Our horticulture group needs a small tracked robot that drives the aisles of tomato greenhouses, inspects the crop and brings back cuttings.
Staff now make these rounds on foot, too seldom to catch disease early.

1. Volume: 5 robots a year.
2. Set for driving, it passes through aisles 420 mm wide and under pipes 450 mm above the ground. It straddles a 25 mm irrigation hose lying along the middle of the aisle.
3. One person lifts it: 8 kg at most.
4. It finds its own way along a row at 0.15 m/s or more and stops for obstacles.
5. It photographs the plants on both sides, from level to 45° upward.
6. It cuts stalks up to 6 mm thick that hang into the aisle, 200 mm ahead of its tracks and 200 mm above the ground. It keeps hold of the cutting or small truss, up to 0.2 kg.
7. It logs air temperature, humidity, soil surface temperature and sunlight.
8. It carries our five-pin soil probe: body 28 x 15 x 56 mm high, two M3 threads in its back 26 mm apart, pins 1.5 mm thick and 57 mm long below. The pins go fully into soil of 1 MPa penetration resistance. A reading with the pins part-way in must not count.
9. It sends its data over 5G.
10. It runs two hours at an average of 45 W from an 11.1 V lithium-ion pack, and charges from our 12.6 V chargers.
11. A stop button halts all motion, nothing restarts by itself, and the data are kept.
12. Surroundings: up to 35 °C, humid, with water dripping from above. No hosing down.
13. Battery and electronics come out with hand tools, with cutter and tracks left on.

The maker has a general mechanical and electronics workshop with machine tools, welding and printers. It buys from regional casting, moulding, sheet-metal, machining, finishing and circuit-board firms, and from catalogues.

# The design

**What the aisle, the plant and the soil ask**

1. **Load cases.** Three loads size the robot.
   - Arm: 0.2 kg held at full reach.
   - Cutter: I estimate 42 to 57 N for a 6 mm stalk and 75 to 100 N for 8 mm.
   - Soil: in 1 MPa the five tips need 5 x 1.77 mm² x 1 MPa = 9 N. With friction at 1 % of soil strength the shanks add 5 x π x 1.5 x 57 x 0.01 = 13 N. That makes 22 N.

**A narrow hull between two plates**

2. **Frame.** Two 2 mm stainless side plates stand 248 mm apart and carry the running gear. A hull 140 mm wide hangs between them on four M8 bolts. A hull filling the full 248 mm would need much more sheet and would cover the top rollers' axle nuts; this one leaves 54 mm each side for a spanner. Two channel-shaped bearers tie the plates together at the top.

3. **Electronics above, battery below.** Laid flat, controller, computer, converters and router cover about 219 cm². The hull's tray has only 136 x 92 mm = 125 cm², and battery and pump take most of it. So the electronics go into a stock 237 x 168 mm enclosure on the bearers, and the 0.48 kg pack stays low.

4. **Tracks.** Each side has a 42 mm wide link track over four ball-borne acetal wheels and an 18-tooth sprocket. The sprocket's axis is 43 mm up, so its motor shaft carries track pull but no weight, and the motor clears 31 mm. The motor is rated at 0.9 N m, which on a 23 mm radius pulls 39 N a side. Taking resistance as 15 % of the weight, each side needs 5 N.

**An arm that reaches ahead only**

5. **Axes.** The leaves hang ahead, so the robot steers and the arm needs shoulder, elbow, wrist roll and blade. A turning base would add a servo and its weight for a motion the tracks give in part.

6. **Camera apart.** On the arm, a 0.16 kg camera 0.2 m out would add 0.3 N m to the shoulder. It gets its own pan and tilt mount on the sloping deck.

7. **Torque against what the drives give.** Rated torque is taken as a third of stall; piece masses are estimates, and hose and leads come on top.

| Axis | Needs | Rated / stall |
|---|---|---|
| Shoulder | payload 0.42 + forearm 0.22 + sampler 0.32 + upper arm = 1.0 N m | 1.07 / 3.2 |
| Elbow | about 0.45 N m | 0.67 / 2 |
| Wrist roll | under 0.1 N m | 0.67 / 2 |
| Tilt | 0.16 kg x 9.81 x 18 mm = 0.03 N m | 0.67 / 2 |
| Pan | friction and acceleration only | 0.67 / 2 |
| Lift | 22 N x 21 mm = 0.46 N m; 0.65 N m held at full depth; briefly 0.71 N m at the 34 N trip | 0.67 / 2 |

   A 2 N m servo would be too weak for the shoulder. The 3.2 N m one has only 0.07 N m to spare before hose and leads: their load must be worked out, and a stronger servo fitted if it is more.

8. **Arm structure.** At shoulder and elbow a horn drives one cheek of a bent fork and a flanged bearing carries the other. The shoulder cradle's end flange takes 3.2 N m across one bend 23.5 mm wide and 2 mm thick: 3200 / 15.7 mm³ = 204 MPa. That would yield 5052-H32, so this cradle is S355 steel; the other two are aluminium.

**Cutting and keeping the stalk**

9. **Shear.** Two hardened 0.7 mm blades of 420 stainless pass face to face, pressed together by a ledger under two 4.8 N springs. The 4.4 N m servo gives about 106 N on an 8 mm stalk at the inner cheek and 65 N at the outer.

10. **Grip.** A foam pad on the blade lever presses the stalk on the sill as the blade shuts. Foam takes any thickness up to 8 mm, so the lever always closes fully. A pump draws water and sap from the hopper through a hose.

**Getting 57 mm of pin into the ground**

11. **Lift.** The pins ride 28 mm above the ground and travel 92 mm. A screw of 2 mm pitch would take 46 turns and need another motor with end switches. A module 2 pinion of 21 mm radius does it in 251°, within a 270° servo, on a miniature rail.

12. **Proof of depth.** A feeler switch beside the probe's body meets the soil's face. The controller then runs the lift on by 1 mm, to seat the body, and halts it; only then does a reading count. The probe floats under a 29 N spring and trips an overload switch at 34 N. I estimate that the robot's front lifts at 36 N.

**Power, leads and water**

13. **Supply.** 11.1 V x 10 Ah = 111 Wh, against 90 Wh needed. The pack has a 25 A main fuse. The charge socket goes to the pack through its own 5 A fuse. Motors, servos, pump and fan are fed through one relay, which the stop button opens; the computer stays on.

14. **Leads.** Servo leads bow round the shoulder and loop behind the camera, to leave slack for their travel. Most cables enter the box from below through three split glands, so they keep their plugs. The lidar's lead drops through the junction box. A hooded fan draws air through a filter in the floor.

**Making five a year**

- Sheet parts: laser-cut, mostly 2 mm 5052-H32, bent at 2 mm inside radius and tumbled. No dies of their own are needed. Clinch nuts give the thin sheet full threads.
- Knives: cut soft, hardened, ground flat, then bevelled.
- Wheels, standoffs, hubs and hose nipple: turned from bar.
- Hopper, lever, clamp, ledger and sensor holders: printed in PETG, with the lever flat so that it bends along its layers. The fan hood is ASA.
- Controller: a four-layer board, made and populated by a circuit-board firm.
- Springs: coiled from 304 wire. The sunlight sensor's stalk: 304 rod, threaded and bent. Pads, filter mat and junction gasket: cut from foam.
- Bought: enclosures, tracks, gear motors, servos, bearings, rail, sensors, camera, lidar, computer, router, converters, pack and pump.

**Order of assembly**

1. Fit battery and pump to the tray; add hull sides, fuses, and the deck with sonar and probe lift.
2. Mount the arm, then the camera.
3. Build each side plate with motor, wheels and track; nut both to the hull and add the bearers.
4. Fit the main box and wire switch and charge socket while it is empty.
5. Lower the loaded carrier round those wires and plug in.
6. Close the lid with junction box and lidar; add the antennas.

For service, the lid comes off and the carrier lifts out once its plugs and screws are free. The climate sensor's plug must come off its cable, because it is wider than the cable's 8 mm hole. The battery strap unscrews from below and the pack leaves at the rear.

**Check against the brief**

1. Five a year: met; no piece needs its own mould or die.
2. Width 372 mm over track and sunlight sensor, height 408 mm at the antennas, 28 mm under the pins: met on firm ground. Where the 2.5 mm cleats sink in, only 0.5 mm is left over the hose, so the pins must ride higher. The side plates themselves clear only 10 mm.
3. Mass: met at about 6.8 kg by estimate, though over my own 6 kg budget. Brakes, angle bracket and the other changes must stay within the 1.2 kg that are left: to be weighed.
4. Speed: 0.22 m/s unloaded; on soil, to be tested. Finding its way and stopping for obstacles: to be tested.
5. Photographs: tilt runs from -25° to 60°. The right row is in view, and far enough off to focus on: from the middle of a 420 mm aisle the nearest leaves are 210 - 109 = 101 mm from the lens, a fixed one 20 mm long that focuses from 0.08 m. A 60 mm zoom would leave 61 mm, and focuses only from 0.1 m. The lens is locked at 0.16 m, between the two rows, and so blurs the right one by about 0.3 mm and the left one, which lies about twice as far from it, by as much. Sharpness on both rows and in wider aisles is to be tested. The left row is missed with the arm folded, because the camera meets the hopper at about 103° of pan; the arm must first reach out.
6. Reach: met only about 60 mm left of the robot's middle, 227 mm ahead of the tracks at 200 mm height, for a stalk that runs roughly along the forearm. A stalk hanging straight down there is missed, because the forearm would have to stand upright. For one lying across, the robot must turn, and a 420 mm aisle leaves little room for that: to be tested. An angle bracket must turn the hopper by 90° on the wrist's horn, so that the roll suits upright and crosswise stalks; reach, folding and the torque at shoulder and elbow must be worked out anew. Cutting 6 mm at the outer cheek leaves 60 N after ledger friction against up to 57 N: to be tested. An 8 mm stalk must lie at the inner cheek. Grip: to be tested.
7. Climate, soil surface and sunlight sensors are fitted; their readings are to be tested. The sunlight sensor's rod rises 187 mm, which lifts the whole dome clear of the main box's lid and the lidar. With a rise of 37 mm the dome's top would lie 28 mm below the lid, which would shade it from the left, and the lidar stands 98 mm higher still; with the dome's own 24 mm that makes 37 + 28 + 98 + 24 = 187 mm. Rod and lead cross the lidar's plane, so the computer ignores their echo, or the robot would stop for its own rod; it is blind there over about 4°. The three antennas cross that plane too, so their echoes are ignored as well, which blinds it over about 13° more to the rear left.
8. Soil: 22 N against the 34 N trip, to be tested. At 2 % friction it would be 9 + 27 = 36 N and full depth missed, so your soil's friction must be measured; more force needs more weight in front and a stronger lift. The feeler trips 0.5 mm before the probe's body lands, so a lift halted there would miss full depth. The controller runs it on by 1 mm, which raises the spring's force to about 31 N, and only then lets a reading count. That leaves 1 - 0.5 = 0.5 mm for uneven soil. Where the soil stands higher than that under the feeler, a reading counts with the pins part-way in: missed, and a second feeler across the body must be added. The lift must hold 31 N x 21 mm = 0.65 N m, close to its rated 0.67: to be tested. Stones and hard-trodden ground trip the overload, and the robot tries elsewhere. Over an irrigation hose that doesn't help: the pins stand 0 to 18 mm right of the robot's middle and would come down on it, so the lift must move aside.
9. 5G: met, with router and three antennas.
10. Two hours: met, about 2.5 h at 45 W by pack rating, until the pack has aged to 90 / 111 = 81 % and must be replaced. Charging: open until you tell us your chargers' plug and current, which must suit the GX12 socket and its 5 A fuse; then to be tested.
11. Stop: missed with the arm stretched out, because it sinks when power goes; the lidar also keeps turning. Shoulder and elbow need brakes that hold without power, for more than the present 1.0 and 0.45 N m, as brakes and angle bracket add weight; the shoulder may then need a stronger servo, and room for the brakes beside hose and leads is still to be found. The relay must also cut the lidar's motor, which for that needs a feed of its own, apart from the scanner's USB supply: still to be worked out. The fan stops with the relay, so the box's heat is then to be tested. The rest is to be tested.
12. Heat: to be tested. Drips: missed. The boxes are sealed or hooded, but servos, sonar and, on top, the lidar with its belt lie open, and the controller board has no varnish. They need drip covers or sealed types, and the board its varnish.
13. Service: met, with the climate sensor's plug taken off its cable.

Other trade-offs: the hull rests on the lower ends of the plates' slots, and the box leaves it no room to rise, so its height is fixed. Elbow and lidar can collide at -118°, so the controller must keep them apart.

**Open points**

The model that follows has none of the changes called for under 2, 6, 8, 11 and 12.

- Release waits for 11, so that no blade sinks onto a hand, for 2, 6, 8 and 12, for your chargers' plug and current, and for the shoulder's torque.

design.py (build123d, millimetres) builds the pieces and their assembly, and ends with product, the parts list, where each made piece names the folder of its shop programs. Its other words: bodies: what moves as one, the first standing still; joins: how the copies of a body hold; joints: a tree, each at 0 in the pose drawn; holds_by: the pair that keeps a setting, or hand, or load; flexible: thin and springy; couples: gears, screws, belts and cables; followers: pushed along until they touch; rolls: how it runs on the floor; springs: their two ends; cables: drawn only; order: each copy with the way it comes from, and how far; show: about six seconds of the product at work; along: threaded on before the wire is fixed; digs: goes into the ground; yearly: how many are made in a year; spec: the ratings, loads, sizes and flows of such a product; drives: what moves each axis; tools: tool points with their payload. Part 1 of 4:

FILE: design.py
"""Tracked greenhouse inspection robot: a narrow hull hung between two tall side plates, with a leaf-sampling arm
a camera on a pan and tilt mount, a lidar and a 5G electronics box. x runs across, y to the rear, z up."""

import math
from functools import cache

from build123d import *


# ---- Sheet and fasteners; all metal sheets but the two knives are tumbled, which breaks their cut edges
SHEET, BEND_R = 2, 2
M3_CLEAR, M4_CLEAR, M6_CLEAR, M8_CLEAR = 3.4, 4.5, 6.4, 8.5
CLINCH_M3, CLINCH_M4, INSERT_M3 = 4.2, 5.4, 4  # holes for self-clinching nuts and heat-set inserts
NUT_M8, THIN_NUT_M8, WASHER_M8, COUNTERSINK_M3 = 6.8, 4, 1.6, 6.72
SEAL_T = {2.5: 0.5, 3: 0.5, 4: 0.8}  # nylon sealing washers, by their screw
TIE_SPAN, TIE_HIGH, TIE_W, TIE_T = 25, 8, 2.5, 1  # a cable tie as drawn tight

# ---- Side plates and hull bolts
PLATE_X = 124  # inner face
PLATE_FRONT, PLATE_REAR, PLATE_LOW, PLATE_TOP, PLATE_CORNER = -128, 128, 10, 190, 12
PLATE_HEEL = (50, 28)  # the rear corner follows the track up to the sprocket
BOLT_YS, BOLT_Z = (-82, 90), 103
SLOT_LOW, SLOT_HIGH = BOLT_Z, 176  # the hull rests on the lower ends of these slots, as the wide box leaves it no room to rise
BEARER_YS, BEARER_W, BEARER_DEEP, BEARER_TAB, BEARER_SCREW_Z, BEARER_SCREW_PITCH = (-44, 62), 30, 12, 20, 179, 10
BEARER_SLOT = (42, 13)
CAP_NUT_AT, M5_CLEAR, WASHER_M5 = (-121, 52), 5.5, 1  # a spare bolt in each front edge

# ---- Running gear
TRACK_X, TRACK_W, LINKS, LINK_PITCH, KNUCKLE_R, CLEAT_H, GUIDE_H = 150, 42, 73, 8, 2, 2.5, 5
WHEEL_D, WHEEL_W, WHEEL_DISH_D, WHEEL_DISH, WHEEL_BORE = 34, 15, 24, 2.5, 11
BEARING_D, BEARING_W, AXLE_D = 13, 5, 6  # 686 ball bearing
WHEEL_SEAT_D, WHEEL_EDGE, LEAD_IN = 12.92, 1, 0.4  # the seat grips the outer rings
STANDOFF_D, STANDOFF_NOSE_D, STANDOFF_NOSE, STANDOFF_BORE = 14, 8, 3.5, 6.1
STANDOFF_L = TRACK_X - BEARING_W - PLATE_X - SHEET
TEETH, TOOTH_TIP, TOOTH_SEAT, DISC_PITCH = 18, 1.2, 2.2, 28
DISC_WINDOWS, DISC_WINDOW_D, DISC_WINDOW_PCD = 6, 5.5, 31
HUB_D, HUB_SPIGOT_D, HUB_PCD, HUB_NECK, HUB_SET_Z, HUB_SET_ANGLES = 24, 10, 18, 6.5, 4, (0, 120)
HUB_L, HUB_TAP, HUB_DRILL = DISC_PITCH - SHEET, 8, 10
PIN_Z = CLEAT_H + KNUCKLE_R  # the hinge pins of the lower run
SPROCKET_R = LINK_PITCH / 2 / math.sin(math.pi / TEETH)
WRAP_R = math.hypot(WHEEL_D / 2 + KNUCKLE_R, LINK_PITCH / 2)  # the pins' circle round a plain wheel
IDLER, TOP_ROLLER = (-113, PIN_Z + WRAP_R), (0, 77)
SPROCKET = (103, 43)  # off the ground, so that its shaft carries no weight and the motor clears 31
ROAD_WHEELS = [(-30, PIN_Z + KNUCKLE_R + WHEEL_D / 2), (62, PIN_Z + WRAP_R)]
TENSION = 3  # the idler's travel each way
MOTOR_D, MOTOR_OFF, MOTOR_PCD, MOTOR_BOSS_D, MOTOR_SHAFT_D, MOTOR_SHAFT_L, MOTOR_L = 37, 7, 31, 12, 6, 21, 68
MOTOR_SCREW_ANGLES, MOTOR_BOSS_L, ENCODER_L = (30, 150, 210, 330), 6, 13

# ---- Hull
HULL_X, HULL_LOW, HULL_REAR, HULL_REAR_TOP, HULL_CHIN, HULL_WAIST = 68, 74, 106, 118, -96, -22
NOSE, SLOPE, GLACIS_L, LIP_L, DECK_REAR, DECK_FLANGE = Vector(0, -121, 128), 55, 50, 19, -57, 18
UPHILL = Vector(0, math.cos(math.radians(SLOPE)), math.sin(math.radians(SLOPE)))
OUTWARD = Vector(0, -UPHILL.Z, UPHILL.Y)
CREST = NOSE + UPHILL * GLACIS_L
DECK_SCREW_YS, DECK_SCREW_Z = (-80, -63), CREST.Z - 11.5
VENT_X, VENT_L, VENT_W, VENT_ROWS, TOP_VENT = 16, 40, 3, (13, 20, 27, 34), (-14, -80)
DECK_TIE, FORK_TIE = (26, -81), -35
LEAD_HOLE, LEAD_HOLE_D, HOSE_HOLE, HOSE_HOLE_D = (-55, 16), 8, (-55, 36), 16
TRAY_Z, TRAY_FRONT, TRAY_REAR, TRAY_H, TRAY_SCREW_YS, TRAY_SCREW_Z = 76, -1, 91, 18, (7, 83), 87.5
BATTERY_AT, BATTERY_SIZE, PAD, PAD_SQUEEZED = (12, 45), (68, 94, 36), 3, 2
PLUG_AT, PLUG_SIZE, PLUG_NOSE, PLUG_PITCH = (4, 12), (16, 8, 8), (13.6, 5.6, 6), 7.2  # XT60
STRAP_W, STRAP_FOOT, STRAP_PITCH = 20, 15, 92
PUMP_AT, PUMP_D, PUMP_L, PUMP_PITCH, PUMP_PORT_Z, PUMP_HEAD, PUMP_HEAD_Y = (-50, 41), 24, 60, 72, 32, 10, -17
DRAIN_AT, DRAIN_HOLE_D, DRAIN_TAB, DRAIN_Z = (PUMP_AT[0], -20), 14, 24, 66  # the pump's drain hose ends under the hull
TRAY_SLOTS, TRAY_SLOT, TRAY_SLOT_PITCH, PUMP_SLOT = 3, (78, 14), 20, (54, 14)  # under the battery's pad, and under the pump for drips
FUSE_AT, FUSE_SIZE, FUSE_CAP, FUSE_EAR, FUSE_LEAD_PITCH = (75, 106), (32, 18, 12), 20, 6, 8  # in-line holders, by their screw
LAMP_X, LAMP_Y, LAMP_Z, LAMP_D, LAMP_L, LAMP_STRIP, LAMP_SCREW = 89, -54, 82, 27, 18, 16, 14
SONAR_X, SONAR_Z, SONAR_W, SONAR_FACE, SONAR_DEEP, SONAR_LOW, SONAR_EAR_PITCH, SONAR_EAR = 2, -22, 52, 4, 11, -34, 66, 12.5
SONAR_PITCH, SONAR_CAN_D, SONAR_HOLES = 26, 16, ((-20.5, -8.25), (20.5, 8.25))  # HC-SR04 board
SONAR_SLOT, SONAR_SLOT_UP = (11, 4), 6.5  # window over its crystal
PROBE_X, PROBE_Y, PROBE_Z, PROBE_SIZE, PROBE_PINS, PROBE_PITCH, PROBE_PIN_L = 9, -66, 85, (28, 15, 56), 5, 4.4, 57
PROBE_PIN_D, PROBE_POINT = 1.5, 4
PROBE_SCREW_ZS, PROBE_TAP = (102, 128), 8

# ---- Lift that pushes the probe's pins into the soil, up to its body
LIFT_Y, LIFT_LOW, LIFT_LIP, LIFT_FOOT, LIFT_STROKE = -38, 67, 9, 37, 92
LIFT_LEFT, LIFT_RIGHT, LIFT_FEET, LIFT_SCREWS = -26, 39, ((-43, -30), (8, 39)), ((-36.5, -68), (29, -68))
RAIL_X, RAIL_Z, RAIL_L, RAIL_W, RAIL_H, RAIL_PITCH, RAIL_SINK = -16, 128, 120, 9, 6.5, 20, 3.5  # MGN9 rail
CARRIAGE_Z, CARRIAGE_W, CARRIAGE_L, CARRIAGE_H, CARRIAGE_HOLES = 174, 20, 28.9, 10, (15, 10)
MODULE, PRESSURE_ANGLE, BACKLASH, GEAR_T, PINION_TEETH, PINION_X, PINION_Z = 2, 20, 0.4, 3, 21, 23, 97
RACK_TEETH, RACK_LOW, RACK_TOP, RACK_BACK, PAD_LEFT, PAD_LOW = 15, 93.5, 188.5, -11, -28, 112
HOLDER_T, HOLDER_LOW, HOLDER_TOP, HOLDER_SIDE, HOLDER_SINK, HOLDER_SCREW_ZS = 9, 94, 164.5, 8, 2, (119, 138)
HOLDER_DEEP = LIFT_Y - CARRIAGE_H - SHEET - GEAR_T - PROBE_Y
# The probe floats under a spring. Half way, at 34 N, it trips the overload switch, before the robot's front lifts at 36 N.
PROBE_FLOAT, PROBE_SPRING = 3, {"wire": 1.2, "outer": 11, "active_coils": 5.5, "free_length": 23.2, "fitted_length": 15}
SWITCH_SIZE, SWITCH_X, SWITCH_Z, SWITCH_PITCH, PLUNGER_X, PLUNGER_D = (20, 10, 6.4), -9.5, 150, 9.5, -2, 2.4
# A second switch feels for the soil's face beside the probe's body. After its trip the lift runs on by 1, and only then does a reading count.
FEELER_SHIFT, FEELER_D, FEELER_LEAD, FEELER_TRIP = (-8, -52), 8, 2, 1.5
SHOULDER_D, SHOULDER_HEAD_D, SHOULDER_HEAD, SHOULDER_THREAD = 4, 7, 3, 7  # shoulder screws with an M3 thread
PROBE_TOP_Z = PROBE_Z + PROBE_SIZE[2]
PINION_R = MODULE * PINION_TEETH / 2
RACK_ROOT = PINION_X - PINION_R - 1.25 * MODULE
LIFT_TURN = math.degrees(LIFT_STROKE / PINION_R)
LANDING_TURN = math.degrees((PROBE_Z - FEELER_LEAD + FEELER_TRIP) / PINION_R)  # on level ground

# ---- Standard servo, in its own frame: the output is z, the ears lie on z = 0, the long end points to -x
SERVO_L, SERVO_W, SERVO_UP, SERVO_DOWN, SERVO_AXIS = 40.4, 20, 10, 26.7, 10.1
EARS_L, EAR_T, EAR_PITCH, EAR_ACROSS, EAR_HOLE = 54.5, 2.5, 49.5, 10, 4.4
SPLINE_D, SPLINE_TEETH, SPLINE_TOP, HORN_D, HORN_TOP, HORN_T, HORN_PCD, HORN_CENTRE = 5.9, 25, 15.4, 20, 16.9, 2.5, 14, 8
EAR_RIB, CASE_SCREWS = (1.4, 2.5), (34, 14)
SERVO_MID = SERVO_AXIS - SERVO_L / 2
EAR_HOLES = [(SERVO_MID + i * EAR_PITCH / 2, j * EAR_ACROSS / 2) for i in (-1, 1) for j in (-1, 1)]

# ---- Cradles and forks, in the servo's frame
CRADLE_BACK, CRADLE_FLOOR, CRADLE_END, CRADLE_REACH = 15, -31.5, -45, 11  # outer faces, and the flanges' free edge
CRADLE_L, CRADLE_GAP, FLOOR_FROM, FLOOR_TO = 58.4, 41.2, -31.5, 11
CRADLE_MID, CRADLE_SECOND = CRADLE_FLOOR / 2, -22  # middle of the back, and the second hole pattern
FORK_L, FORK_W, FORK_GAP = 50, 25, 50
SPACER_T, SPACER_W = 4, 22
PIVOT_D, PIVOT_W, PIVOT_FLANGE, SHIM = 8, 4, 0.9, 0.5  # F693 flanged bearing
PIVOT_SEAT_D = 7.99  # a light grip on its outer ring, which the flange and the pivot's screw also keep in

# ---- Arm and camera mount
ARM_X, ARM_FOOT = -12, 18
UPPER_LEAN, FOREARM_PITCH, WRIST_ROLL, BLADE_OPEN = 17, 6, -3, 9
PAN_X, PAN_Y, PAN_Z = 60, -164, 209  # the pan servo's output and the seat of its ears
FOOT_T, FOOT_W, FOOT_FROM, FOOT_TO, FOOT_RISE, FOOT_FLARE = 3, 44, 2, 40, 50, (32, 54)  # the foot lies on the glacis and leans forward
FOOT_NUTS, FOOT_SPARES = (12, 16, 53, 19), ((77, 11), (77, 19), (77, 27))
TILT_X, TILT_Y, TILT_Z, HEAD_W = -7, 42, 27, 22  # the tilt servo's output and ears, from the pan's horn
CAMERA_SIZE, CAMERA_REAR, CAMERA_UP = 40, -12, 6  # its rear and its centre line, from the tilt axis
CAMERA_HOLES, CAMERA_SPACER = ((8, 13), (32, 13)), 3  # in its side, from its rear and its centre line
CAMERA_RING, LENS_D, LENS_L = 8, 30, 20  # short, so that the nearest leaves stay in focus
SHOULDER_BOW = (6, -11)  # the arm's leads swing wide of the shoulder's axis, in its servo's frame
TILT_LOOP_XS, TILT_LOOP_YS, TILT_LOOP_Z = (28, 86), (-120, -100), 212  # the tilt lead's spare length, behind the camera

# ---- Leaf sampler, about the blade's axis: x to the right, y up, z forward from the wrist's horn
SAMPLER_LEFT, HOPPER_RIGHT, SAMPLER_RIGHT, SAMPLER_LOW, SAMPLER_TOP = -85, -21, 40, -18, 13
SAMPLER_BACK, SAMPLER_FLOOR, HOPPER_WALL, HOPPER_DEEP, SHELF_DEEP, SILL_TOP, ROLL_AXIS = 3, 4, 8, 47, 38, -10.5, -44.5
BLADE_SERVO_Z = 30.8  # seat of the blade servo's ears
LEVER_Z = BLADE_SERVO_Z + HORN_TOP
LEVER_RIGHT, LEVER_LOW, LEVER_TOP, LEVER_T = 20, -9, 14, 5
CLAMP_FROM, CLAMP_TO, CLAMP_TOP, CLAMP_T, CLAMP_CORNER = -82, -15, 3, 4, 4
CLAMP_SCREWS = ((-77, -4), (-28, -2))  # staggered, so that the blade goes in one way only
BLADE_T, BLADE_FROM, BLADE_TO, BLADE_EDGE, BLADE_BEVEL = 0.7, -75, -28.5, -17, 20
HEEL_W, HEEL_LOW, COUNTER_BEVEL, BLADE_SHEET = 3, -20, 60, 1
LIP_Z = LEVER_Z + LEVER_T - BLADE_T  # the counter blade lies on it, face to face with the blade
# Stalks to 8 lie between two cheeks on the sill. The thickest go against the inner cheek, where the servo gives 106 N; at the outer it gives 65.
STALK_MOST, MOUTH_FROM, MOUTH_TO, CHEEK_H, SILL_DEEP = 8, -71, -37, 4.5, 5
RELIEF_FROM, RELIEF_TO, RELIEF_TOP = MOUTH_FROM - 1, MOUTH_TO + 1, SILL_TOP + STALK_MOST + 0.5  # shut, lever and clamp clear the stalk
CLAMP_SKIRT, SKIRT_EDGE, SKIRT_RAMP = 0.8, 0.4, 1.5
GRIP_PLAY, GRIP_TOP, GRIP_T, GRIP_SINK, GRIP_LEDGE = 0.5, 6, 8, 3, 3
GRIP_L, GRIP_LOW = MOUTH_TO - MOUTH_FROM - 2 * GRIP_PLAY, SILL_TOP + GRIP_PLAY
LEDGER_SCREWS = [(x, SAMPLER_LOW + 4) for x in (SAMPLER_LEFT + HOPPER_WALL / 2, HOPPER_RIGHT - HOPPER_WALL / 2)]
LEDGER_T, LEDGER_FOOT, LEDGER_FOOT_L, LEDGER_LEAD, LEDGER_POST = 4, 0.4, 7, 1.5, 10
LEDGER_SPRING = {"wire": 0.6, "outer": 6, "active_coils": 3, "free_length": 7.3, "fitted_length": LEDGER_POST - BLADE_T - LEDGER_T}  # 4.8 N each
OUTLET, OUTLET_ANGLE, OUTLET_PAD = (-79, -21.5, 29), 30, 14
NIPPLE_D, NIPPLE_BORE, NIPPLE_IN, NIPPLE_OUT, NIPPLE_COLLAR_D, NIPPLE_COLLAR, HOSE_D = 8, 5, 7, 14, 11, 2, 9

# ---- Main box, junction box, lidar and antennas
BOX_W, BOX_D, BOX_Z, BOX_H, LID_H, BOX_R, BOX_WALL, BOX_FLOOR = 237, 168, 192, 46, 23, 12, 2.5, 3
BAND, BAND_H, LID_EDGE = 3, 6, 5
LUG_X, LUG_Y, LUG_D, LUG_H = 125, 54, 13, 18
GASKET_T, GASKET_GROOVE, GASKET_W = 2, 1.4, 2.4
BOX_SCREW_X = 80
GLAND_XS, GLAND_Y, GLAND_D, GLAND_THREAD, GLAND_H = (16, 56, 96), 6, 25, 12, 28  # for servos, power and signals
FAN_AT, FAN_SIZE, FAN_T, FAN_PITCH, FAN_HOLE_D, FAN_LEAD_X = (82, 213), 30, 10, 24, 25, 18
HOOD_W, HOOD_DEEP, HOOD_WALL = 46, 20, 2
INLET_AT, INLET_SLOTS, INLET_PITCH, INLET_SLOT, FILTER_SIZE = (-32, -70), 8, 7, (4, 14), (62, 20, 3)
TOP_BOX_Y, TOP_BOX_W, TOP_BOX_H, TOP_LID_H, TOP_BOX_R, TOP_SCREW_PITCH = -11, 98, 26, 12, 4, 82
TOP_WALL, TOP_FLOOR, TOP_LID_T, TOP_SEAL = 2.5, 2, 2, 1.5
LIDAR_HOLE_D = 20  # passes the lidar's USB-A plug, 17.9 across its corners
TOP_GASKET_W, TOP_GASKET_T, TOP_GASKET_RIM, TOP_GASKET_RING, TOP_FOOT_D, TOP_FOOT = 94, 1.5, 12, 6, 6, 1  # squeezed down to the box's feet
KNOCKOUTS, KNOCKOUT_RIM, KNOCKOUT_EYE = ((-32.5, 15), (-11, 18), (11, 18), (32.5, 15)), 1.5, 6
PRY_NOTCH = (48, 1)  # in each side of the junction lid's skirt
LIDAR_Y, LIDAR_D, LIDAR_POST_H, LIDAR_DECK, LIDAR_HEAD_H = -16, 70, 29, 8, 22
LIDAR_POSTS = ((-28, -28), (28, -28), (-20, 42), (20, 42))  # RPLIDAR A1 pattern
ANTENNAS = ((-80, 222, 0), (-66, 204, -1), (-52, 222, -2))  # x, z and lean
ANTENNA_L, ANTENNA_OUT, SMA_D = 186, 19, 6.35
PANEL = {"Stop button": ((0, 216), 16, 34), "Main switch": ((44, 216), 22, 34),  # place, thread and length in the rear wall
         "Charge socket": ((-29, 216), 12, 12)}
TAB, TAB_PITCH, PUSH_ON = (0.8, 6.3, 8), 10, (6, 9, 22)  # the main switch's tabs and their insulated terminals, DIN 46244
STALK_Y, STALK_Z, STALK_D, STALK_R, STALK_IN, STALK_OUT, STALK_RISE = 30, 181, 8, 12, 10, 56, 187  # lifts the dome above the lidar
DOME_D, DOME_H, DOME_GRIP, STALK_THREAD = 36, 24, 9, 18
GPS_AT, GPS_SIZE = (-48, 151), (38, 44, 14)
SENSOR_AT, SENSOR_HOLDER, SENSOR_D, SENSOR_SCREW_PITCH = (-76, -69), (24, 18, 20), 10, 18
SENSOR_AHEAD, SENSOR_ASIDE, SENSOR_L, SENSOR_BACK = 30, 7, 8, 13  # it looks past lamp, bolt and hull

# ---- Electronics on the carrier
CARRIER_Z, CARRIER_W, CARRIER_FRONT, CARRIER_REAR, CARRIER_FINGER, CARRIER_CABLE_D = 202, 228, -79, 44, 11, 8
CARRIER_BOSSES, CARRIER_WINDOWS = (220, 72), (((-58, 7), (72, 56)), ((50, -48), (84, 46)), ((-40, -54), (60, 26)), ((-94, -54), (24, 26)))
BAY_FROM, BAY_TO, BAY_FRONT = 33, 71, -8  # open to the rear, round the power gland and the main switch's wires
POST_H, PI_POST_H = 8, 25
BOARD_AT, BOARD_SIZE, BOARD_T, BOARD_HOLES = (50, -44), (106, 70), 1.6, (98, 62)
PI_AT, PI_SIZE, PI_HOLES, PI_HOLE_OFF = (45, 47), (85, 56), (58, 49), 10  # Raspberry Pi
USB_PORTS = {"camera": (1, 4), "GPS": (19, 4), "lidar": (1, 12.5)}  # across the computer and above it
USB_SHELL, USB_GRIP, NETWORK_PORT, NETWORK_NOSE, NETWORK_GRIP = (12, 4.5, 10), (16, 8, 28), (-18, 8), (11.7, 8, 13), (14, 11, 15)  # USB-A and RJ45
CONVERTERS, CONVERTER_Y, CONVERTER_L, CONVERTER_PITCH = {12: (-92, 28), 5: (-60, 28), 6.8: (-24, 36)}, -54, 46, 39  # volts: x and width
ROUTER_AT, ROUTER_SIZE, ROUTER_PITCH = (-58, 6), (83, 66, 25), 93
ROUTER_PORT = (0, 10)  # along its side and above its floor
BOARD_Z, PI_Z = CARRIER_Z + POST_H, CARRIER_Z + PI_POST_H
SERVO_NAMES = ("blade", "wrist", "elbow", "shoulder", "tilt", "pan", "lift")
SOCKETS = {"supply": (-47, -17), "drive rail": (-47, 0), "servo rail": (-47, 18), "converters": (-3, -25),  # on the board
           "pump": (8, -29), "lamps": (18, -29), "sonar": (31, -29), "left motor": (46, -19), "left encoder": (46, -10), "right motor": (46, -1),
           "right encoder": (46, 8), "probe switches": (47, 15), "climate": (14, 23), "radiation": (28.5, 23), "soil": (43, 23), "stop": (-2, 29),
           "computer": (22, 31), "fan": (16, 2), **{name: (-13 - 4.5 * k, 29) for k, name in enumerate(SERVO_NAMES)}}

X, Y, Z = Vector(1, 0, 0), Vector(0, 1, 0), Vector(0, 0, 1)
UP, DOWN = (Align.CENTER, Align.CENTER, Align.MIN), (Align.CENTER, Align.CENTER, Align.MAX)
GLACIS = Plane((0, 0, 0), X, OUTWARD)  # in the deck's own frame, whose origin is the nose
LIP = Plane((0, 0, 0), X, -UPHILL)


# ======== Sketch helpers
def folded(points, plane, thickness=SHEET, radius=BEND_R):
    """Section of a bent sheet: one face follows the points, and the metal lies to their right."""
    face = [Vector(*p) for p in points]
    right = [(b - a).normalized().cross(Z) for a, b in zip(face, face[1:])]
    mitres = [right[0], *[(a + b) / (1 + a.dot(b)) for a, b in zip(right, right[1:])], right[-1]]
    back = [p + m * thickness for p, m in zip(face, mitres)]
    with BuildSketch(plane) as section:
        Polygon(*back, *face[::-1], align=None)
        for k in range(1, len(face) - 1):
            inner, outer = (face[k], back[k]) if right[k - 1].cross(right[k]).Z > 0 else (back[k], face[k])
            fillet(section.vertices().sort_by_distance(inner)[0], radius)
            fillet(section.vertices().sort_by_distance(outer)[0], radius + thickness)
    return section.sketch


def bolt_circle(d, angles, x=0, y=0):
    return [(x + d / 2 * math.cos(math.radians(a)), y + d / 2 * math.sin(math.radians(a))) for a in angles]


def horn_holes(x=0, y=0):
    """The four holes of a servo horn; every cradle and fork is joined by this pattern."""
    return bolt_circle(HORN_PCD, range(45, 360, 90), x, y)


def corners(w, h, x=0, y=0):
    return [(x + i * w / 2, y + j * h / 2) for i in (-1, 1) for j in (-1, 1)]


def motor_holes(angles):
    return bolt_circle(MOTOR_PCD, angles, 0, MOTOR_OFF)


def turned(profile):
    """The half section (radius, z) of a round piece."""
    with BuildSketch(Plane.XZ) as section:
        Polygon(*profile, align=None)
    return section.sketch


BEARER_SCREWS = [(y + k * BEARER_SCREW_PITCH / 2, BEARER_SCREW_Z) for y in BEARER_YS for k in (-1, 1)]
HULL_SCREWS = [*[(y, DECK_SCREW_Z) for y in DECK_SCREW_YS], *[(y, TRAY_SCREW_Z) for y in TRAY_SCREW_YS]]
GLACIS_NUTS = [*horn_holes(ARM_X + CRADLE_MID, ARM_FOOT), *corners(*FOOT_NUTS)]
LIP_NUTS = [(SONAR_X + k * SONAR_EAR_PITCH / 2, -SONAR_EAR) for k in (-1, 1)]
STRAP_SCREWS = [(BATTERY_AT[0] + k * STRAP_PITCH / 2, BATTERY_AT[1]) for k in (-1, 1)]
PUMP_SCREWS = [(PUMP_AT[0], PUMP_AT[1] + k * PUMP_PITCH / 2) for k in (-1, 1)]
BOX_SCREWS = [(k * BOX_SCREW_X, y) for y in BEARER_YS for k in (-1, 1)]
SENSOR_SCREWS = [(SENSOR_AT[0] + k * SENSOR_SCREW_PITCH / 2, SENSOR_AT[1]) for k in (-1, 1)]
BOARD_POSTS = corners(*BOARD_HOLES, *BOARD_AT)
PI_POSTS = corners(*PI_HOLES, PI_AT[0] + PI_HOLE_OFF, PI_AT[1])
CONVERTER_POSTS = [(x, CONVERTER_Y + k * CONVERTER_PITCH / 2) for x, _ in CONVERTERS.values() for k in (-1, 1)]
CARRIER_SCREWS = corners(*CARRIER_BOSSES)
ROUTER_SCREWS = [(ROUTER_AT[0] + k * ROUTER_PITCH / 2, ROUTER_AT[1]) for k in (-1, 1)]
LUGS = corners(2 * LUG_X, 2 * LUG_Y)
TOP_SCREWS = corners(TOP_SCREW_PITCH, TOP_SCREW_PITCH)
RAIL_HOLES = [(RAIL_X, RAIL_Z + (k - 2.5) * RAIL_PITCH) for k in range(6)]
RAIL_SCREWS = RAIL_HOLES[:4]  # above these the slide runs only with the pins in the air
LIFT_EARS = [(PINION_X + y, PINION_Z - x) for x, y in EAR_HOLES]
CARRIAGE_SCREWS = corners(*CARRIAGE_HOLES, RAIL_X, CARRIAGE_Z)
PROBE_SCREWS = [(PROBE_X, z) for z in PROBE_SCREW_ZS]
HOLDER_SCREWS = [(RAIL_X, z) for z in HOLDER_SCREW_ZS]
SWITCH_SCREWS = [(SWITCH_X - 1 + k * SWITCH_PITCH / 2, SWITCH_Z + 2) for k in (-1, 1)]
FEELER_SCREWS = [(x + FEELER_SHIFT[0], y + FEELER_SHIFT[1]) for x, y in SWITCH_SCREWS]
CAMERA_SCREWS = [(CAMERA_REAR + x, CAMERA_UP + y) for x, y in CAMERA_HOLES]
FAN_SCREWS = corners(FAN_PITCH, FAN_PITCH)
HUB_SCREWS = bolt_circle(HUB_PCD, (60, 180, 300))
STRAP_H = BATTERY_SIZE[2] + PAD_SQUEEZED


# ======== Frame
def make_side_plate():
    """Drawn as seen from the side: x is the robot's y, y its z."""
    with BuildPart() as plate:
        with BuildSketch() as outline:
            Polygon((PLATE_FRONT, PLATE_LOW + PLATE_CORNER), (PLATE_FRONT + PLATE_CORNER, PLATE_LOW), (PLATE_REAR - PLATE_HEEL[0], PLATE_LOW),
                    (PLATE_REAR, PLATE_LOW + PLATE_HEEL[1]), (PLATE_REAR, PLATE_TOP), (PLATE_FRONT, PLATE_TOP), align=None)
            fillet(outline.vertices(), 2)
            with Locations([(y, (SLOT_LOW + SLOT_HIGH) / 2) for y in BOLT_YS]):
                SlotCenterToCenter(SLOT_HIGH - SLOT_LOW, M8_CLEAR, rotation=90, mode=Mode.SUBTRACT)
            with Locations(IDLER):
                SlotCenterToCenter(2 * TENSION, M6_CLEAR, mode=Mode.SUBTRACT)
            with Locations(*ROAD_WHEELS, TOP_ROLLER):
                Circle(M6_CLEAR / 2, mode=Mode.SUBTRACT)
            with Locations(SPROCKET):
                Circle(MOTOR_BOSS_D / 2 + 0.15, mode=Mode.SUBTRACT)
                with Locations(motor_holes(MOTOR_SCREW_ANGLES)):
                    Circle(M3_CLEAR / 2, mode=Mode.SUBTRACT)
            with Locations(BEARER_SCREWS):
                Circle(M4_CLEAR / 2, mode=Mode.SUBTRACT)
            with Locations(CAP_NUT_AT):
                Circle(M5_CLEAR / 2, mode=Mode.SUBTRACT)
            with Locations((STALK_Y, STALK_Z)):  # the dome's stalk fits either side
                Circle(M8_CLEAR / 2, mode=Mode.SUBTRACT)
        extrude(amount=SHEET)
    return plate.part


def make_hull_side():
    """Its sloping front edge carries the deck."""
    nose = NOSE - OUTWARD * SHEET
    crest = nose + UPHILL * ((CREST.Z - nose.Z) / UPHILL.Z)
    with BuildPart() as side:
        with BuildSketch() as outline:
            Polygon((nose.Y, nose.Z), (HULL_CHIN, HULL_LOW), (HULL_REAR, HULL_LOW), (HULL_REAR, HULL_REAR_TOP),
                    (HULL_WAIST, HULL_REAR_TOP), (DECK_REAR + 3, CREST.Z), (crest.Y, crest.Z), align=None)
            fillet(outline.vertices(), 3)
            with Locations([(y, BOLT_Z) for y in BOLT_YS]):
                Circle(M8_CLEAR / 2, mode=Mode.SUBTRACT)
            with Locations(*HULL_SCREWS, (LAMP_Y + LAMP_SCREW, LAMP_Z), FUSE_AT):
                Circle(M3_CLEAR / 2, mode=Mode.SUBTRACT)
        extrude(amount=SHEET)
    return side.part


def make_deck():
    """Slotted glacis with a lip under the nose, and a short top with a flange each side."""
    lip, crest, rear, half = OUTWARD * -LIP_L, CREST - NOSE, DECK_REAR - NOSE.Y, HULL_X - BEND_R - SHEET
    with BuildPart() as deck:
        extrude(folded([(lip.Y, lip.Z), (0, 0), (crest.Y, crest.Z), (rear, crest.Z)], Plane.YZ), half, both=True)
        low = crest.Z - DECK_FLANGE
        extrude(folded([(-HULL_X, low), (-HULL_X, crest.Z), (HULL_X, crest.Z), (HULL_X, low)], Plane.XZ.offset(-rear)), rear - crest.Y - 6, dir=-Y)
        with BuildSketch(GLACIS):  # wings that lie on the hull sides
            with Locations((0, GLACIS_L / 2)):
                RectangleRounded(2 * (HULL_X + SHEET), GLACIS_L - 14, 2)
        extrude(amount=-SHEET)
        with BuildSketch(GLACIS):
            with Locations([(VENT_X, row) for row in VENT_ROWS]):
                SlotOverall(VENT_L, VENT_W)
            with Locations(GLACIS_NUTS):
                Circle(CLINCH_M3 / 2)
            with Locations(LEAD_HOLE):
                Circle(LEAD_HOLE_D / 2)
            with Locations(HOSE_HOLE):
                Circle(HOSE_HOLE_D / 2)
        extrude(amount=-SHEET, mode=Mode.SUBTRACT)
        with BuildSketch(LIP):
            with Locations(LIP_NUTS):
                Circle(CLINCH_M3 / 2)
        extrude(amount=-SHEET, mode=Mode.SUBTRACT)
        with BuildSketch(Plane.YZ):
            with Locations([(y - NOSE.Y, DECK_SCREW_Z - NOSE.Z) for y in DECK_SCREW_YS]):
                Circle(CLINCH_M3 / 2)
        extrude(amount=HULL_X, both=True, mode=Mode.SUBTRACT)
        with BuildSketch(Plane((0, -NOSE.Y, crest.Z), X, Z)):
            with Locations(TOP_VENT):
                SlotOverall(VENT_L, VENT_W)
        extrude(amount=-SHEET, mode=Mode.SUBTRACT)
        with Locations((0, -NOSE.Y, crest.Z)):
            with Locations(LIFT_SCREWS):
                Hole(CLINCH_M3 / 2, SHEET)
            with Locations(DECK_TIE), GridLocations(TIE_SPAN + TIE_T, 0, 2, 1):
                Hole(M3_CLEAR / 2, SHEET)
    return deck.part


def make_tray():
    with BuildPart() as tray:
        extrude(folded([(HULL_X, TRAY_H), (HULL_X, 0), (-HULL_X, 0), (-HULL_X, TRAY_H)], Plane.XZ.offset(-TRAY_FRONT)), TRAY_REAR - TRAY_FRONT, dir=Y)
        front, rear = TRAY_FRONT - BEND_R - SHEET, TRAY_REAR + BEND_R + SHEET  # lips before and behind the battery
        extrude(folded([(rear, TRAY_H), (rear, 0), (front, 0), (front, TRAY_H)], Plane.YZ.offset(BATTERY_AT[0])), BATTERY_SIZE[0] / 3, both=True)
        with BuildSketch():  # tab that holds the drain hose
            SlotCenterPoint((DRAIN_AT[0], TRAY_FRONT), DRAIN_AT, DRAIN_TAB)
        extrude(amount=SHEET)
        with Locations(DRAIN_AT):
            Hole(DRAIN_HOLE_D / 2, SHEET)
        with BuildSketch():
            with Locations(BATTERY_AT), GridLocations(TRAY_SLOT_PITCH, 0, TRAY_SLOTS, 1):
                SlotOverall(*TRAY_SLOT, rotation=90)
            with Locations(PUMP_AT):
                SlotOverall(*PUMP_SLOT, rotation=90)
        extrude(amount=SHEET, mode=Mode.SUBTRACT)
        with Locations(STRAP_SCREWS):
            Hole(M3_CLEAR / 2, SHEET)
        with Locations(PUMP_SCREWS):
            Hole(CLINCH_M3 / 2, SHEET)
        with BuildSketch(Plane.YZ):
            with Locations([(y, TRAY_SCREW_Z - TRAY_Z) for y in TRAY_SCREW_YS]):
                Circle(CLINCH_M3 / 2)
        extrude(amount=HULL_X, both=True, mode=Mode.SUBTRACT)
    return tray.part


def make_battery_strap():
    """Screwed from under the tray; with it off, the pack lifts over the lip and comes out at the rear."""
    half = BATTERY_SIZE[0] / 2 + 0.5
    with BuildPart() as strap:
        foot = half + SHEET + STRAP_FOOT
        extrude(folded([(foot, 0), (half, 0), (half, STRAP_H), (-half, STRAP_H), (-half, 0), (-foot, 0)], Plane.XZ), STRAP_W / 2, both=True)
        with GridLocations(STRAP_PITCH, 0, 2, 1):
            Hole(CLINCH_M3 / 2, SHEET)
    return strap.part


def make_battery_pad():
    with BuildPart() as pad:
        with BuildSketch():
            RectangleRounded(BATTERY_SIZE[0] - 4, BATTERY_SIZE[1] - 4, 5)
        extrude(amount=PAD)
    return pad.part


def make_bearer():
    """A channel from plate to plate, on which the main box stands."""
    half = BEARER_W / 2
    with BuildPart() as bearer:
        extrude(folded([(-half, -BEARER_DEEP), (-half, 0), (half, 0), (half, -BEARER_DEEP)], Plane.YZ), PLATE_X - 8, both=True)
        extrude(folded([(-PLATE_X, -BEARER_TAB), (-PLATE_X, 0), (PLATE_X, 0), (PLATE_X, -BEARER_TAB)], Plane.XZ), half - BEND_R - SHEET, both=True)
        with GridLocations(2 * BOX_SCREW_X, 0, 2, 1):
            Hole(CLINCH_M4 / 2, SHEET)
        with BuildSketch():
            with GridLocations(BEARER_SLOT[0] + 6, 0, 3, 1):
                SlotOverall(*BEARER_SLOT)
        extrude(amount=-SHEET, mode=Mode.SUBTRACT)
        with BuildSketch(Plane.YZ):
            with Locations((0, BEARER_SCREW_Z - BOX_Z)), GridLocations(BEARER_SCREW_PITCH, 0, 2, 1):
                Circle(CLINCH_M4 / 2)
        extrude(amount=PLATE_X, both=True, mode=Mode.SUBTRACT)
    return bearer.part


def make_lamp_bracket():
    reach = LAMP_X - HULL_X - SHEET
    with BuildPart() as bracket:
        extrude(folded([(reach + LAMP_STRIP / 2, 0), (0, 0), (0, LAMP_SCREW + 7)], Plane.XY), LAMP_STRIP / 2, both=True)
        with Locations(Plane.XZ), Locations((reach, 0)):
            Hole(M4_CLEAR / 2, SHEET)
        with Locations(Plane.YZ), Locations((LAMP_SCREW, 0)):
            Hole(CLINCH_M3 / 2, SHEET)
    return bracket.part


def make_sonar_holder():
    """Hangs under the deck's lip; drawn about the nose."""
    rear, fall = SONAR_FACE + SONAR_DEEP, UPHILL.Y / UPHILL.Z
    top = [(rear, -rear * fall), (SONAR_FACE, -SONAR_FACE * fall)]
    with BuildPart() as holder:
        with BuildSketch(Plane.YZ):
            Polygon(*top, (SONAR_FACE, SONAR_LOW), (rear, SONAR_LOW), align=None)
        extrude(amount=SONAR_W / 2, both=True)
        fillet(holder.edges().filter_by(Axis.Y).group_by(Axis.Z)[0], 4)
        with BuildSketch(Plane.YZ):  # ears
            Polygon(*top, *[(y, z - 3 / UPHILL.Z) for y, z in top[::-1]], align=None)
        extrude(amount=SONAR_EAR_PITCH / 2 + 5, both=True)
        along = holder.edges().filter_by(Axis.X)
        chamfer(along.group_by(Axis.Z)[-1] + along.filter_by_position(Axis.Y, rear - 0.1, rear).filter_by_position(Axis.Z, -15, -12), 0.8)
        with Locations(LIP), Locations([(x - SONAR_X, y) for x, y in LIP_NUTS]):
            Hole(M3_CLEAR / 2, 4)
        with Locations(Plane((0, rear, SONAR_Z), X, -Y)):
            with GridLocations(SONAR_PITCH, 0, 2, 1):
                Hole(SONAR_CAN_D / 2 + 0.25, SONAR_DEEP)
            with Locations(SONAR_HOLES):
                Hole(0.95, 7)
        with BuildSketch(Plane((0, rear, SONAR_Z + SONAR_SLOT_UP), X, -Y)):
            SlotOverall(*SONAR_SLOT)
        extrude(amount=SONAR_DEEP, mode=Mode.SUBTRACT)
    return holder.part


# ======== Probe lift
def make_lift_bracket():
    """Hangs under the deck by two feet, between which the rail rises behind the deck. The right foot and the lip are the slide's stops."""
    top = CREST.Z - 2 * SHEET
    relief = top - BEND_R - SHEET
    with BuildPart() as bracket:
        extrude(folded([(LIFT_Y - LIFT_LIP, LIFT_LOW), (LIFT_Y, LIFT_LOW), (LIFT_Y, relief)], Plane.YZ.offset(LIFT_LEFT)), LIFT_RIGHT - LIFT_LEFT, dir=X)
        for left, right in LIFT_FEET:
            extrude(folded([(LIFT_Y, relief), (LIFT_Y, top), (LIFT_Y - LIFT_FOOT, top)], Plane.YZ.offset(left)), right - left, dir=X)
        with BuildSketch(Plane.XZ.offset(-LIFT_Y)):
            Polygon((LIFT_FEET[0][0], relief), (LIFT_FEET[0][0], relief - 15), (LIFT_LEFT, relief - 45), (LIFT_LEFT, relief), align=None)
        extrude(amount=-SHEET)
        with BuildSketch(Plane.XZ.offset(-LIFT_Y)):
            with Locations((PINION_X, PINION_Z - SERVO_MID)):
                RectangleRounded(SERVO_W + 2, CRADLE_GAP, 1)
            with Locations(*RAIL_SCREWS, *LIFT_EARS):
                Circle(CLINCH_M3 / 2)
        extrude(amount=-SHEET, mode=Mode.SUBTRACT)
        with Locations([(x, y, top) for x, y in LIFT_SCREWS]):
            Hole(M3_CLEAR / 2, SHEET)
    return bracket.part


def make_rack():
    """Drawn as seen from the front; the carriage's screws clamp its head, and the probe's holder lies below them."""
    pitch, depth = math.pi * MODULE, 2.25 * MODULE
    foot = (pitch - BACKLASH) / 2 + 2.5 * MODULE * math.tan(math.radians(PRESSURE_ANGLE))
    with BuildPart() as rack:
        with BuildSketch() as outline:
            Polygon((RACK_BACK, RACK_LOW), (RACK_ROOT, RACK_LOW), (RACK_ROOT, RACK_TOP), (PAD_LEFT, RACK_TOP), (PAD_LEFT, PAD_LOW), (RACK_BACK, PAD_LOW),
                    align=None)
            fillet(outline.vertices().filter_by_position(Axis.X, PAD_LEFT, RACK_BACK), 2)
            with Locations([(RACK_ROOT + depth / 2, PINION_Z + k * pitch) for k in range(RACK_TEETH)]):
                Trapezoid(foot, depth, 90 - PRESSURE_ANGLE, rotation=-90)
            fillet(outline.vertices().group_by(Axis.X)[-2].sort_by(Axis.Y)[1:-1], 0.3 * MODULE)
            with Locations(CARRIAGE_SCREWS):
                Circle(M3_CLEAR / 2 - 0.1, mode=Mode.SUBTRACT)
            with Locations(HOLDER_SCREWS):
                Circle(CLINCH_M3 / 2, mode=Mode.SUBTRACT)
        extrude(amount=GEAR_T)
    return rack.part


def make_rack_spacer():
    """Brings the rack into the pinion's plane."""
    with BuildPart() as spacer:
        with BuildSketch():
            RectangleRounded(CARRIAGE_W + 4, CARRIAGE_W, 2)
            with Locations(corners(*CARRIAGE_HOLES)):
                Circle(M3_CLEAR / 2, mode=Mode.SUBTRACT)
        extrude(amount=SHEET)
    return spacer.part


def make_probe_holder():
    """Drawn as seen from the front, with the probe on z = 0. Its pad stands on the rack; the probe's shoulder screws slide in its slots."""
    left, roof = PROBE_X - HOLDER_SIDE, PROBE_TOP_Z + PROBE_SPRING["fitted_length"]
    with BuildPart() as holder:
        with Locations((PAD_LEFT, PAD_LOW)):
            Box(RACK_ROOT - 2 - PAD_LEFT, HOLDER_TOP - PAD_LOW, HOLDER_DEEP, align=(Align.MIN, Align.MIN, Align.MAX))
        with Locations((PAD_LEFT, HOLDER_LOW)):
            Box(PROBE_X + HOLDER_SIDE - PAD_LEFT, HOLDER_TOP - HOLDER_LOW, HOLDER_T, align=(Align.MIN, Align.MIN, Align.MAX))
        fillet(holder.edges().filter_by(Axis.Z).group_by(Axis.Y)[0], 3)
        with Locations((left, roof)):  # the spring's seat and its guide
            Box(2 * HOLDER_SIDE, HOLDER_TOP - roof, PROBE_SIZE[1], align=Align.MIN)
        with Locations(Plane((PROBE_X, roof, PROBE_SIZE[1] / 2), X, -Y)):
            Cylinder(PROBE_SPRING["outer"] / 2 - PROBE_SPRING["wire"] - 0.3, PROBE_SPRING["fitted_length"] - PROBE_FLOAT - 1, align=UP)
        chamfer(holder.edges().filter_by(GeomType.CIRCLE).filter_by_position(Axis.Y, PROBE_TOP_Z, roof - 1), 0.8)
        for width, z in ((SHOULDER_D, 0), (SHOULDER_HEAD_D + 0.4, SHOULDER_HEAD + 0.2 - HOLDER_T)):
            with BuildSketch(Plane.XY.offset(z)):
                with Locations([(x, y + PROBE_FLOAT / 2) for x, y in PROBE_SCREWS]):
                    SlotCenterToCenter(PROBE_FLOAT - 0.2, width + 0.2, rotation=90)
            extrude(amount=-HOLDER_T, mode=Mode.SUBTRACT)
        with Locations(HOLDER_SCREWS):
            CounterBoreHole(M3_CLEAR / 2, 3.1, HOLDER_SINK, HOLDER_DEEP)
        with Locations(*SWITCH_SCREWS, *FEELER_SCREWS):
            Hole(0.95, 8)
    return holder.part


def make_spring(sizes):
    with BuildPart() as spring:
        Cylinder(sizes["outer"] / 2, sizes["fitted_length"], align=UP)
        Hole(sizes["outer"] / 2 - sizes["wire"])
    return spring.part


def make_lift_pinion():
    """Screwed to the servo's horn."""
    base, root = PINION_R * math.cos(math.radians(PRESSURE_ANGLE)), PINION_R - 1.25 * MODULE

    def involute(r):
        pressure = math.acos(base / r)
        return math.tan(pressure) - pressure

    half = (math.pi * MODULE - BACKLASH) / 4 / PINION_R + involute(PINION_R)
    with BuildSketch() as tooth:
        with BuildLine():
            flank = [Vector(r, 0).rotate(Axis.Z, math.degrees(half - involute(r))) for r in (base, PINION_R + MODULE / 4, PINION_R + MODULE)]
            Polyline((root - 1, 0), flank[0] * ((root - 1) / base), flank[0])
            ThreePointArc(flank)
            Line(flank[-1], (flank[-1].X, 0))
            mirror(about=Plane.XZ)
        make_face()
    with BuildPart() as pinion:
        with BuildSketch() as outline:
            Circle(root)
            with PolarLocations(0, PINION_TEETH):
                add(tooth.sketch)
            fillet([v for v in outline.vertices() if abs(Vector(v).length - root) < 0.01], 0.3 * MODULE)
            Circle(3.1, mode=Mode.SUBTRACT)
            with PolarLocations((HORN_D / 2 + root) / 2 - 1, 9):
                Circle(2.75, mode=Mode.SUBTRACT)
            with Locations(horn_holes()):
                Circle(M3_CLEAR / 2 - 0.1, mode=Mode.SUBTRACT)
        extrude(amount=GEAR_T)
    return pinion.part


# ======== Running gear
def make_wheel():
    """Two bearings go in from the dished outer face, against one shoulder."""
    with BuildPart() as wheel:
        Cylinder(WHEEL_D / 2, WHEEL_W)
        chamfer(wheel.edges().filter_by(GeomType.CIRCLE), WHEEL_EDGE)
        Hole(WHEEL_BORE / 2)
        with Locations((0, 0, WHEEL_W / 2)):
            Hole(WHEEL_DISH_D / 2, WHEEL_DISH)
            Hole(WHEEL_SEAT_D / 2, WHEEL_DISH + 2 * BEARING_W)
        chamfer(wheel.edges().filter_by(GeomType.CIRCLE).filter_by_position(Axis.Z, BEARING_W - 0.1, BEARING_W + 0.1).sort_by(SortBy.RADIUS)[0], LEAD_IN)
    return wheel.part


def make_wheel_standoff():
    """Its nose bears on the inner rings only."""
    with BuildPart() as standoff:
        Cylinder(STANDOFF_D / 2, STANDOFF_L - STANDOFF_NOSE, align=UP)
        chamfer(standoff.edges().group_by(Axis.Z)[-1], LEAD_IN)
        Cylinder(STANDOFF_NOSE_D / 2, STANDOFF_L, align=UP)
        Hole(STANDOFF_BORE / 2)
    return standoff.part


def make_sprocket_disc():
    with BuildPart() as disc:
        with BuildSketch():
            Circle(SPROCKET_R + TOOTH_TIP)
            with PolarLocations(SPROCKET_R, TEETH):
                Circle(TOOTH_SEAT, mode=Mode.SUBTRACT)
                flank = Vector(-TOOTH_SEAT, 0).rotate(Axis.Z, -70)  # the flanks leave the seat at 20 degrees
                mouth = flank + Vector(3, 0).rotate(Axis.Z, 20)
                Polygon(flank, (flank.X, -flank.Y), (mouth.X, -mouth.Y), mouth, align=None, mode=Mode.SUBTRACT)
            Circle(HUB_SPIGOT_D / 2 + 0.1, mode=Mode.SUBTRACT)
            with Locations(HUB_SCREWS):
                Circle(M3_CLEAR / 2, mode=Mode.SUBTRACT)
            with PolarLocations(DISC_WINDOW_PCD / 2, DISC_WINDOWS, 30):
                Circle(DISC_WINDOW_D / 2, mode=Mode.SUBTRACT)
        extrude(amount=SHEET)
    return disc.part

def make_sprocket_hub():
    """A disc is screwed to each shoulder; the first set screw meets the flat of the motor's shaft."""
    with BuildPart() as hub:
        with Locations((0, 0, -HUB_NECK)):
            Cylinder(HUB_SPIGOT_D / 2, HUB_NECK + HUB_L + SHEET, align=UP)
        chamfer(hub.edges().filter_by(GeomType.CIRCLE), LEAD_IN)
        Hole(MOTOR_SHAFT_D / 2)
        chamfer(hub.edges().filter_by(GeomType.CIRCLE).group_by(SortBy.RADIUS)[0], LEAD_IN)
        with BuildSketch():
            Circle(HUB_D / 2)
            Circle(HUB_SPIGOT_D / 2, mode=Mode.SUBTRACT)
        extrude(amount=HUB_L)
        with Locations((0, 0, 0), (0, 0, HUB_L)), Locations(HUB_SCREWS):
            Hole(1.5, HUB_TAP)
            Hole(1.25, HUB_DRILL)
        with Locations([Rot(0, 0, a) * Pos(0, 0, HUB_SET_Z) * Rot(0, 90, 0) for a in HUB_SET_ANGLES]):
            Cylinder(2, HUB_D, align=UP, mode=Mode.SUBTRACT)
    return hub.part


# ======== Arm and camera mount
def cradle(end_flange):
    """A back, two tabs for the servo's ears, and a floor that carries the pivot or is screwed to the link before."""
    flat_top, flat_low = -BEND_R - SHEET, CRADLE_FLOOR + BEND_R + SHEET
    with BuildPart() as bracket:
        extrude(folded([(-CRADLE_REACH, 0), (CRADLE_BACK, 0), (CRADLE_BACK, flat_low)], Plane.YZ.offset(SERVO_MID)), CRADLE_L / 2, both=True)
        with Locations((SERVO_MID, 0, flat_top)):
            Box(CRADLE_GAP, 3 * CRADLE_BACK, -flat_top, align=UP, mode=Mode.SUBTRACT)
        extrude(folded([(CRADLE_BACK, flat_top), (CRADLE_BACK, CRADLE_FLOOR), (-CRADLE_REACH, CRADLE_FLOOR)], Plane.YZ.offset(FLOOR_FROM)),
                FLOOR_TO - FLOOR_FROM, dir=X)
        free = bracket.edges().filter_by(Axis.Z).group_by(Axis.Y)[0]
        fillet(free, 2)
        with Locations(EAR_HOLES):
            Hole(CLINCH_M3 / 2, SHEET)
        with Locations((0, 0, CRADLE_FLOOR)):
            Hole(CLINCH_M3 / 2, SHEET)
            with Locations(*horn_holes(), *horn_holes(CRADLE_SECOND)):
                Hole(M3_CLEAR / 2, SHEET)
        if end_flange:
            extrude(folded([(CRADLE_END, -CRADLE_REACH), (CRADLE_END, CRADLE_BACK), (FLOOR_FROM, CRADLE_BACK)], Plane.XY.offset(flat_low)),
                    flat_top - flat_low, dir=Z)
            with Locations(Plane.YZ.offset(CRADLE_END)), Locations(horn_holes(0, CRADLE_MID)):
                Hole(CLINCH_M3 / 2, SHEET)
        else:
            with Locations(Plane.XZ.offset(-CRADLE_BACK)):
                with Locations(horn_holes(0, CRADLE_MID)):
                    Hole(CLINCH_M3 / 2, SHEET)
                with Locations(horn_holes(CRADLE_SECOND, CRADLE_MID)):
                    Hole(M3_CLEAR / 2, SHEET)
                with Locations((CRADLE_SECOND, CRADLE_MID)):
                    Hole(HORN_CENTRE / 2, SHEET)
    return bracket.part


def make_servo_cradle():
    return cradle(end_flange=False)


def make_shoulder_cradle():
    """Of steel: its end flange takes the shoulder's stall torque across one bend."""
    return cradle(end_flange=True)


def make_fork():
    """One cheek is screwed to a horn, the other holds the pivot bearing."""
    top, low = HORN_TOP + SHEET, HORN_TOP - FORK_GAP - SHEET
    with BuildPart() as fork:
        extrude(folded([(0, low), (-FORK_L, low), (-FORK_L, top), (0, top)], Plane.XZ), FORK_W / 2, both=True)
        with BuildSketch(Plane.XY.offset(low), Plane.XY.offset(HORN_TOP)):
            Circle(FORK_W / 2)
        extrude(amount=SHEET)
        Hole(PIVOT_SEAT_D / 2)
        with Locations((0, 0, top)), Locations(horn_holes()):
            Hole(M3_CLEAR / 2 - 0.1, SHEET)
        with Locations((-FORK_L * 0.4, 0), (-FORK_L * 0.7, 0)):  # spare holes
            Hole(M3_CLEAR / 2)
        with Locations(Plane.YZ.offset(-FORK_L)), Locations(horn_holes(0, CRADLE_MID)):
            Hole(M3_CLEAR / 2, SHEET)
    return fork.part


def make_wrist_spacer():
    """Lets the wrist's cradle pass the elbow fork when the arm is folded."""
    with BuildPart() as spacer:
        with BuildSketch():
            RectangleRounded(SPACER_W, SPACER_W, 4)
            with Locations(horn_holes()):
                Circle(2, mode=Mode.SUBTRACT)
        extrude(amount=SPACER_T)
    return spacer.part


def make_camera_foot():
    """Lies on the glacis and leans forward to a shelf for the pan servo, which it holds clear of the box."""
    toe, knee, left = NOSE + UPHILL * FOOT_FROM, NOSE + UPHILL * FOOT_TO, PAN_X - SERVO_MID - CRADLE_L / 2
    rise = Vector(0, -1, 0).rotate(Axis.X, -FOOT_RISE)
    shelf = knee + rise * ((PAN_Z - knee.Z) / rise.Z)
    section = [(PAN_Y - CRADLE_REACH, PAN_Z), (shelf.Y, PAN_Z), (knee.Y, knee.Z), (toe.Y, toe.Z)]
    with BuildPart() as foot:
        extrude(folded(section, Plane.YZ.offset(left), FOOT_T, FOOT_T), CRADLE_L, dir=X)
        with BuildSketch(Plane(knee + X * left, X, X.cross(rise))):
            Polygon((FOOT_W, -FOOT_TO), (CRADLE_L, -FOOT_TO), (CRADLE_L, FOOT_FLARE[1]), (FOOT_W, FOOT_FLARE[0]), align=None)
        extrude(amount=FOOT_TO, both=True, mode=Mode.SUBTRACT)
        fillet(foot.edges().filter_by(Axis.Z).group_by(Axis.Y)[0], 2)
        with BuildSketch(Plane.XY.offset(PAN_Z)):
            with Locations((PAN_X - SERVO_MID, PAN_Y + SERVO_W / 2 + 0.5)):
                Rectangle(CRADLE_GAP, 2 * SERVO_W, align=(Align.CENTER, Align.MAX))
            with Locations([(PAN_X - x, PAN_Y + y) for x, y in EAR_HOLES]):
                Circle(CLINCH_M3 / 2)
        extrude(amount=-FOOT_T, mode=Mode.SUBTRACT)
        with Locations(Pos(NOSE) * GLACIS.location), Locations(*corners(*FOOT_NUTS), *FOOT_SPARES):
            Hole(M3_CLEAR / 2, FOOT_T)
    return foot.part


def make_pan_head():
    """Screwed to the pan's horn. Its wall holds the tilt servo behind the camera, so that the camera stands on the pan axis."""
    middle, back, flat = TILT_X - SERVO_MID, TILT_Y + SHEET, TILT_Y - BEND_R - SHEET
    with BuildPart() as head:
        extrude(folded([(back, TILT_Z + CRADLE_REACH), (back, 0), (flat, 0)], Plane.YZ.offset(middle)), CRADLE_L / 2, both=True)
        fillet(head.edges().filter_by(Axis.Y).group_by(Axis.Z)[-1], 2)
        with BuildSketch():
            Polygon((HEAD_W / 2, 0), (HEAD_W / 2, CAMERA_SIZE / 2), (middle + CRADLE_L / 2, flat), (middle - CRADLE_L / 2, flat),
                    (-HEAD_W / 2, CAMERA_SIZE / 2), (-HEAD_W / 2, 0), align=None)
            Circle(HEAD_W / 2)
            Circle(HORN_CENTRE / 2 - 0.5, mode=Mode.SUBTRACT)
            with Locations(horn_holes()):
                Circle(M3_CLEAR / 2 - 0.1, mode=Mode.SUBTRACT)
        extrude(amount=SHEET)
        with BuildSketch(Plane.XZ.offset(-TILT_Y)):
            with Locations((middle, TILT_Z - SERVO_W / 2 - 0.5)):
                Rectangle(CRADLE_GAP, 2 * SERVO_W, align=(Align.CENTER, Align.MIN))
            with Locations([(TILT_X - x, TILT_Z + y) for x, y in EAR_HOLES]):
                Circle(CLINCH_M3 / 2)
        extrude(amount=-SHEET, mode=Mode.SUBTRACT)
    return head.part


def make_camera_bracket():
    """Screwed to the tilt's horn, and through two spacers to the camera's side."""
    with BuildPart() as bracket:
        with BuildSketch():
            Circle(HEAD_W / 2)
            with Locations(CAMERA_SCREWS):
                Circle(5)
            make_hull()
            Circle(HORN_CENTRE / 2 - 0.5, mode=Mode.SUBTRACT)
            with Locations(*horn_holes(), *CAMERA_SCREWS):
                Circle(M3_CLEAR / 2 - 0.1, mode=Mode.SUBTRACT)
        extrude(amount=SHEET)
    return bracket.part


# ======== Leaf sampler
OUTLET_WAY = Vector(0, -1, 0).rotate(Axis.Z, -OUTLET_ANGLE)
BLADE_EARS = [(-x, y) for x, y in EAR_HOLES]
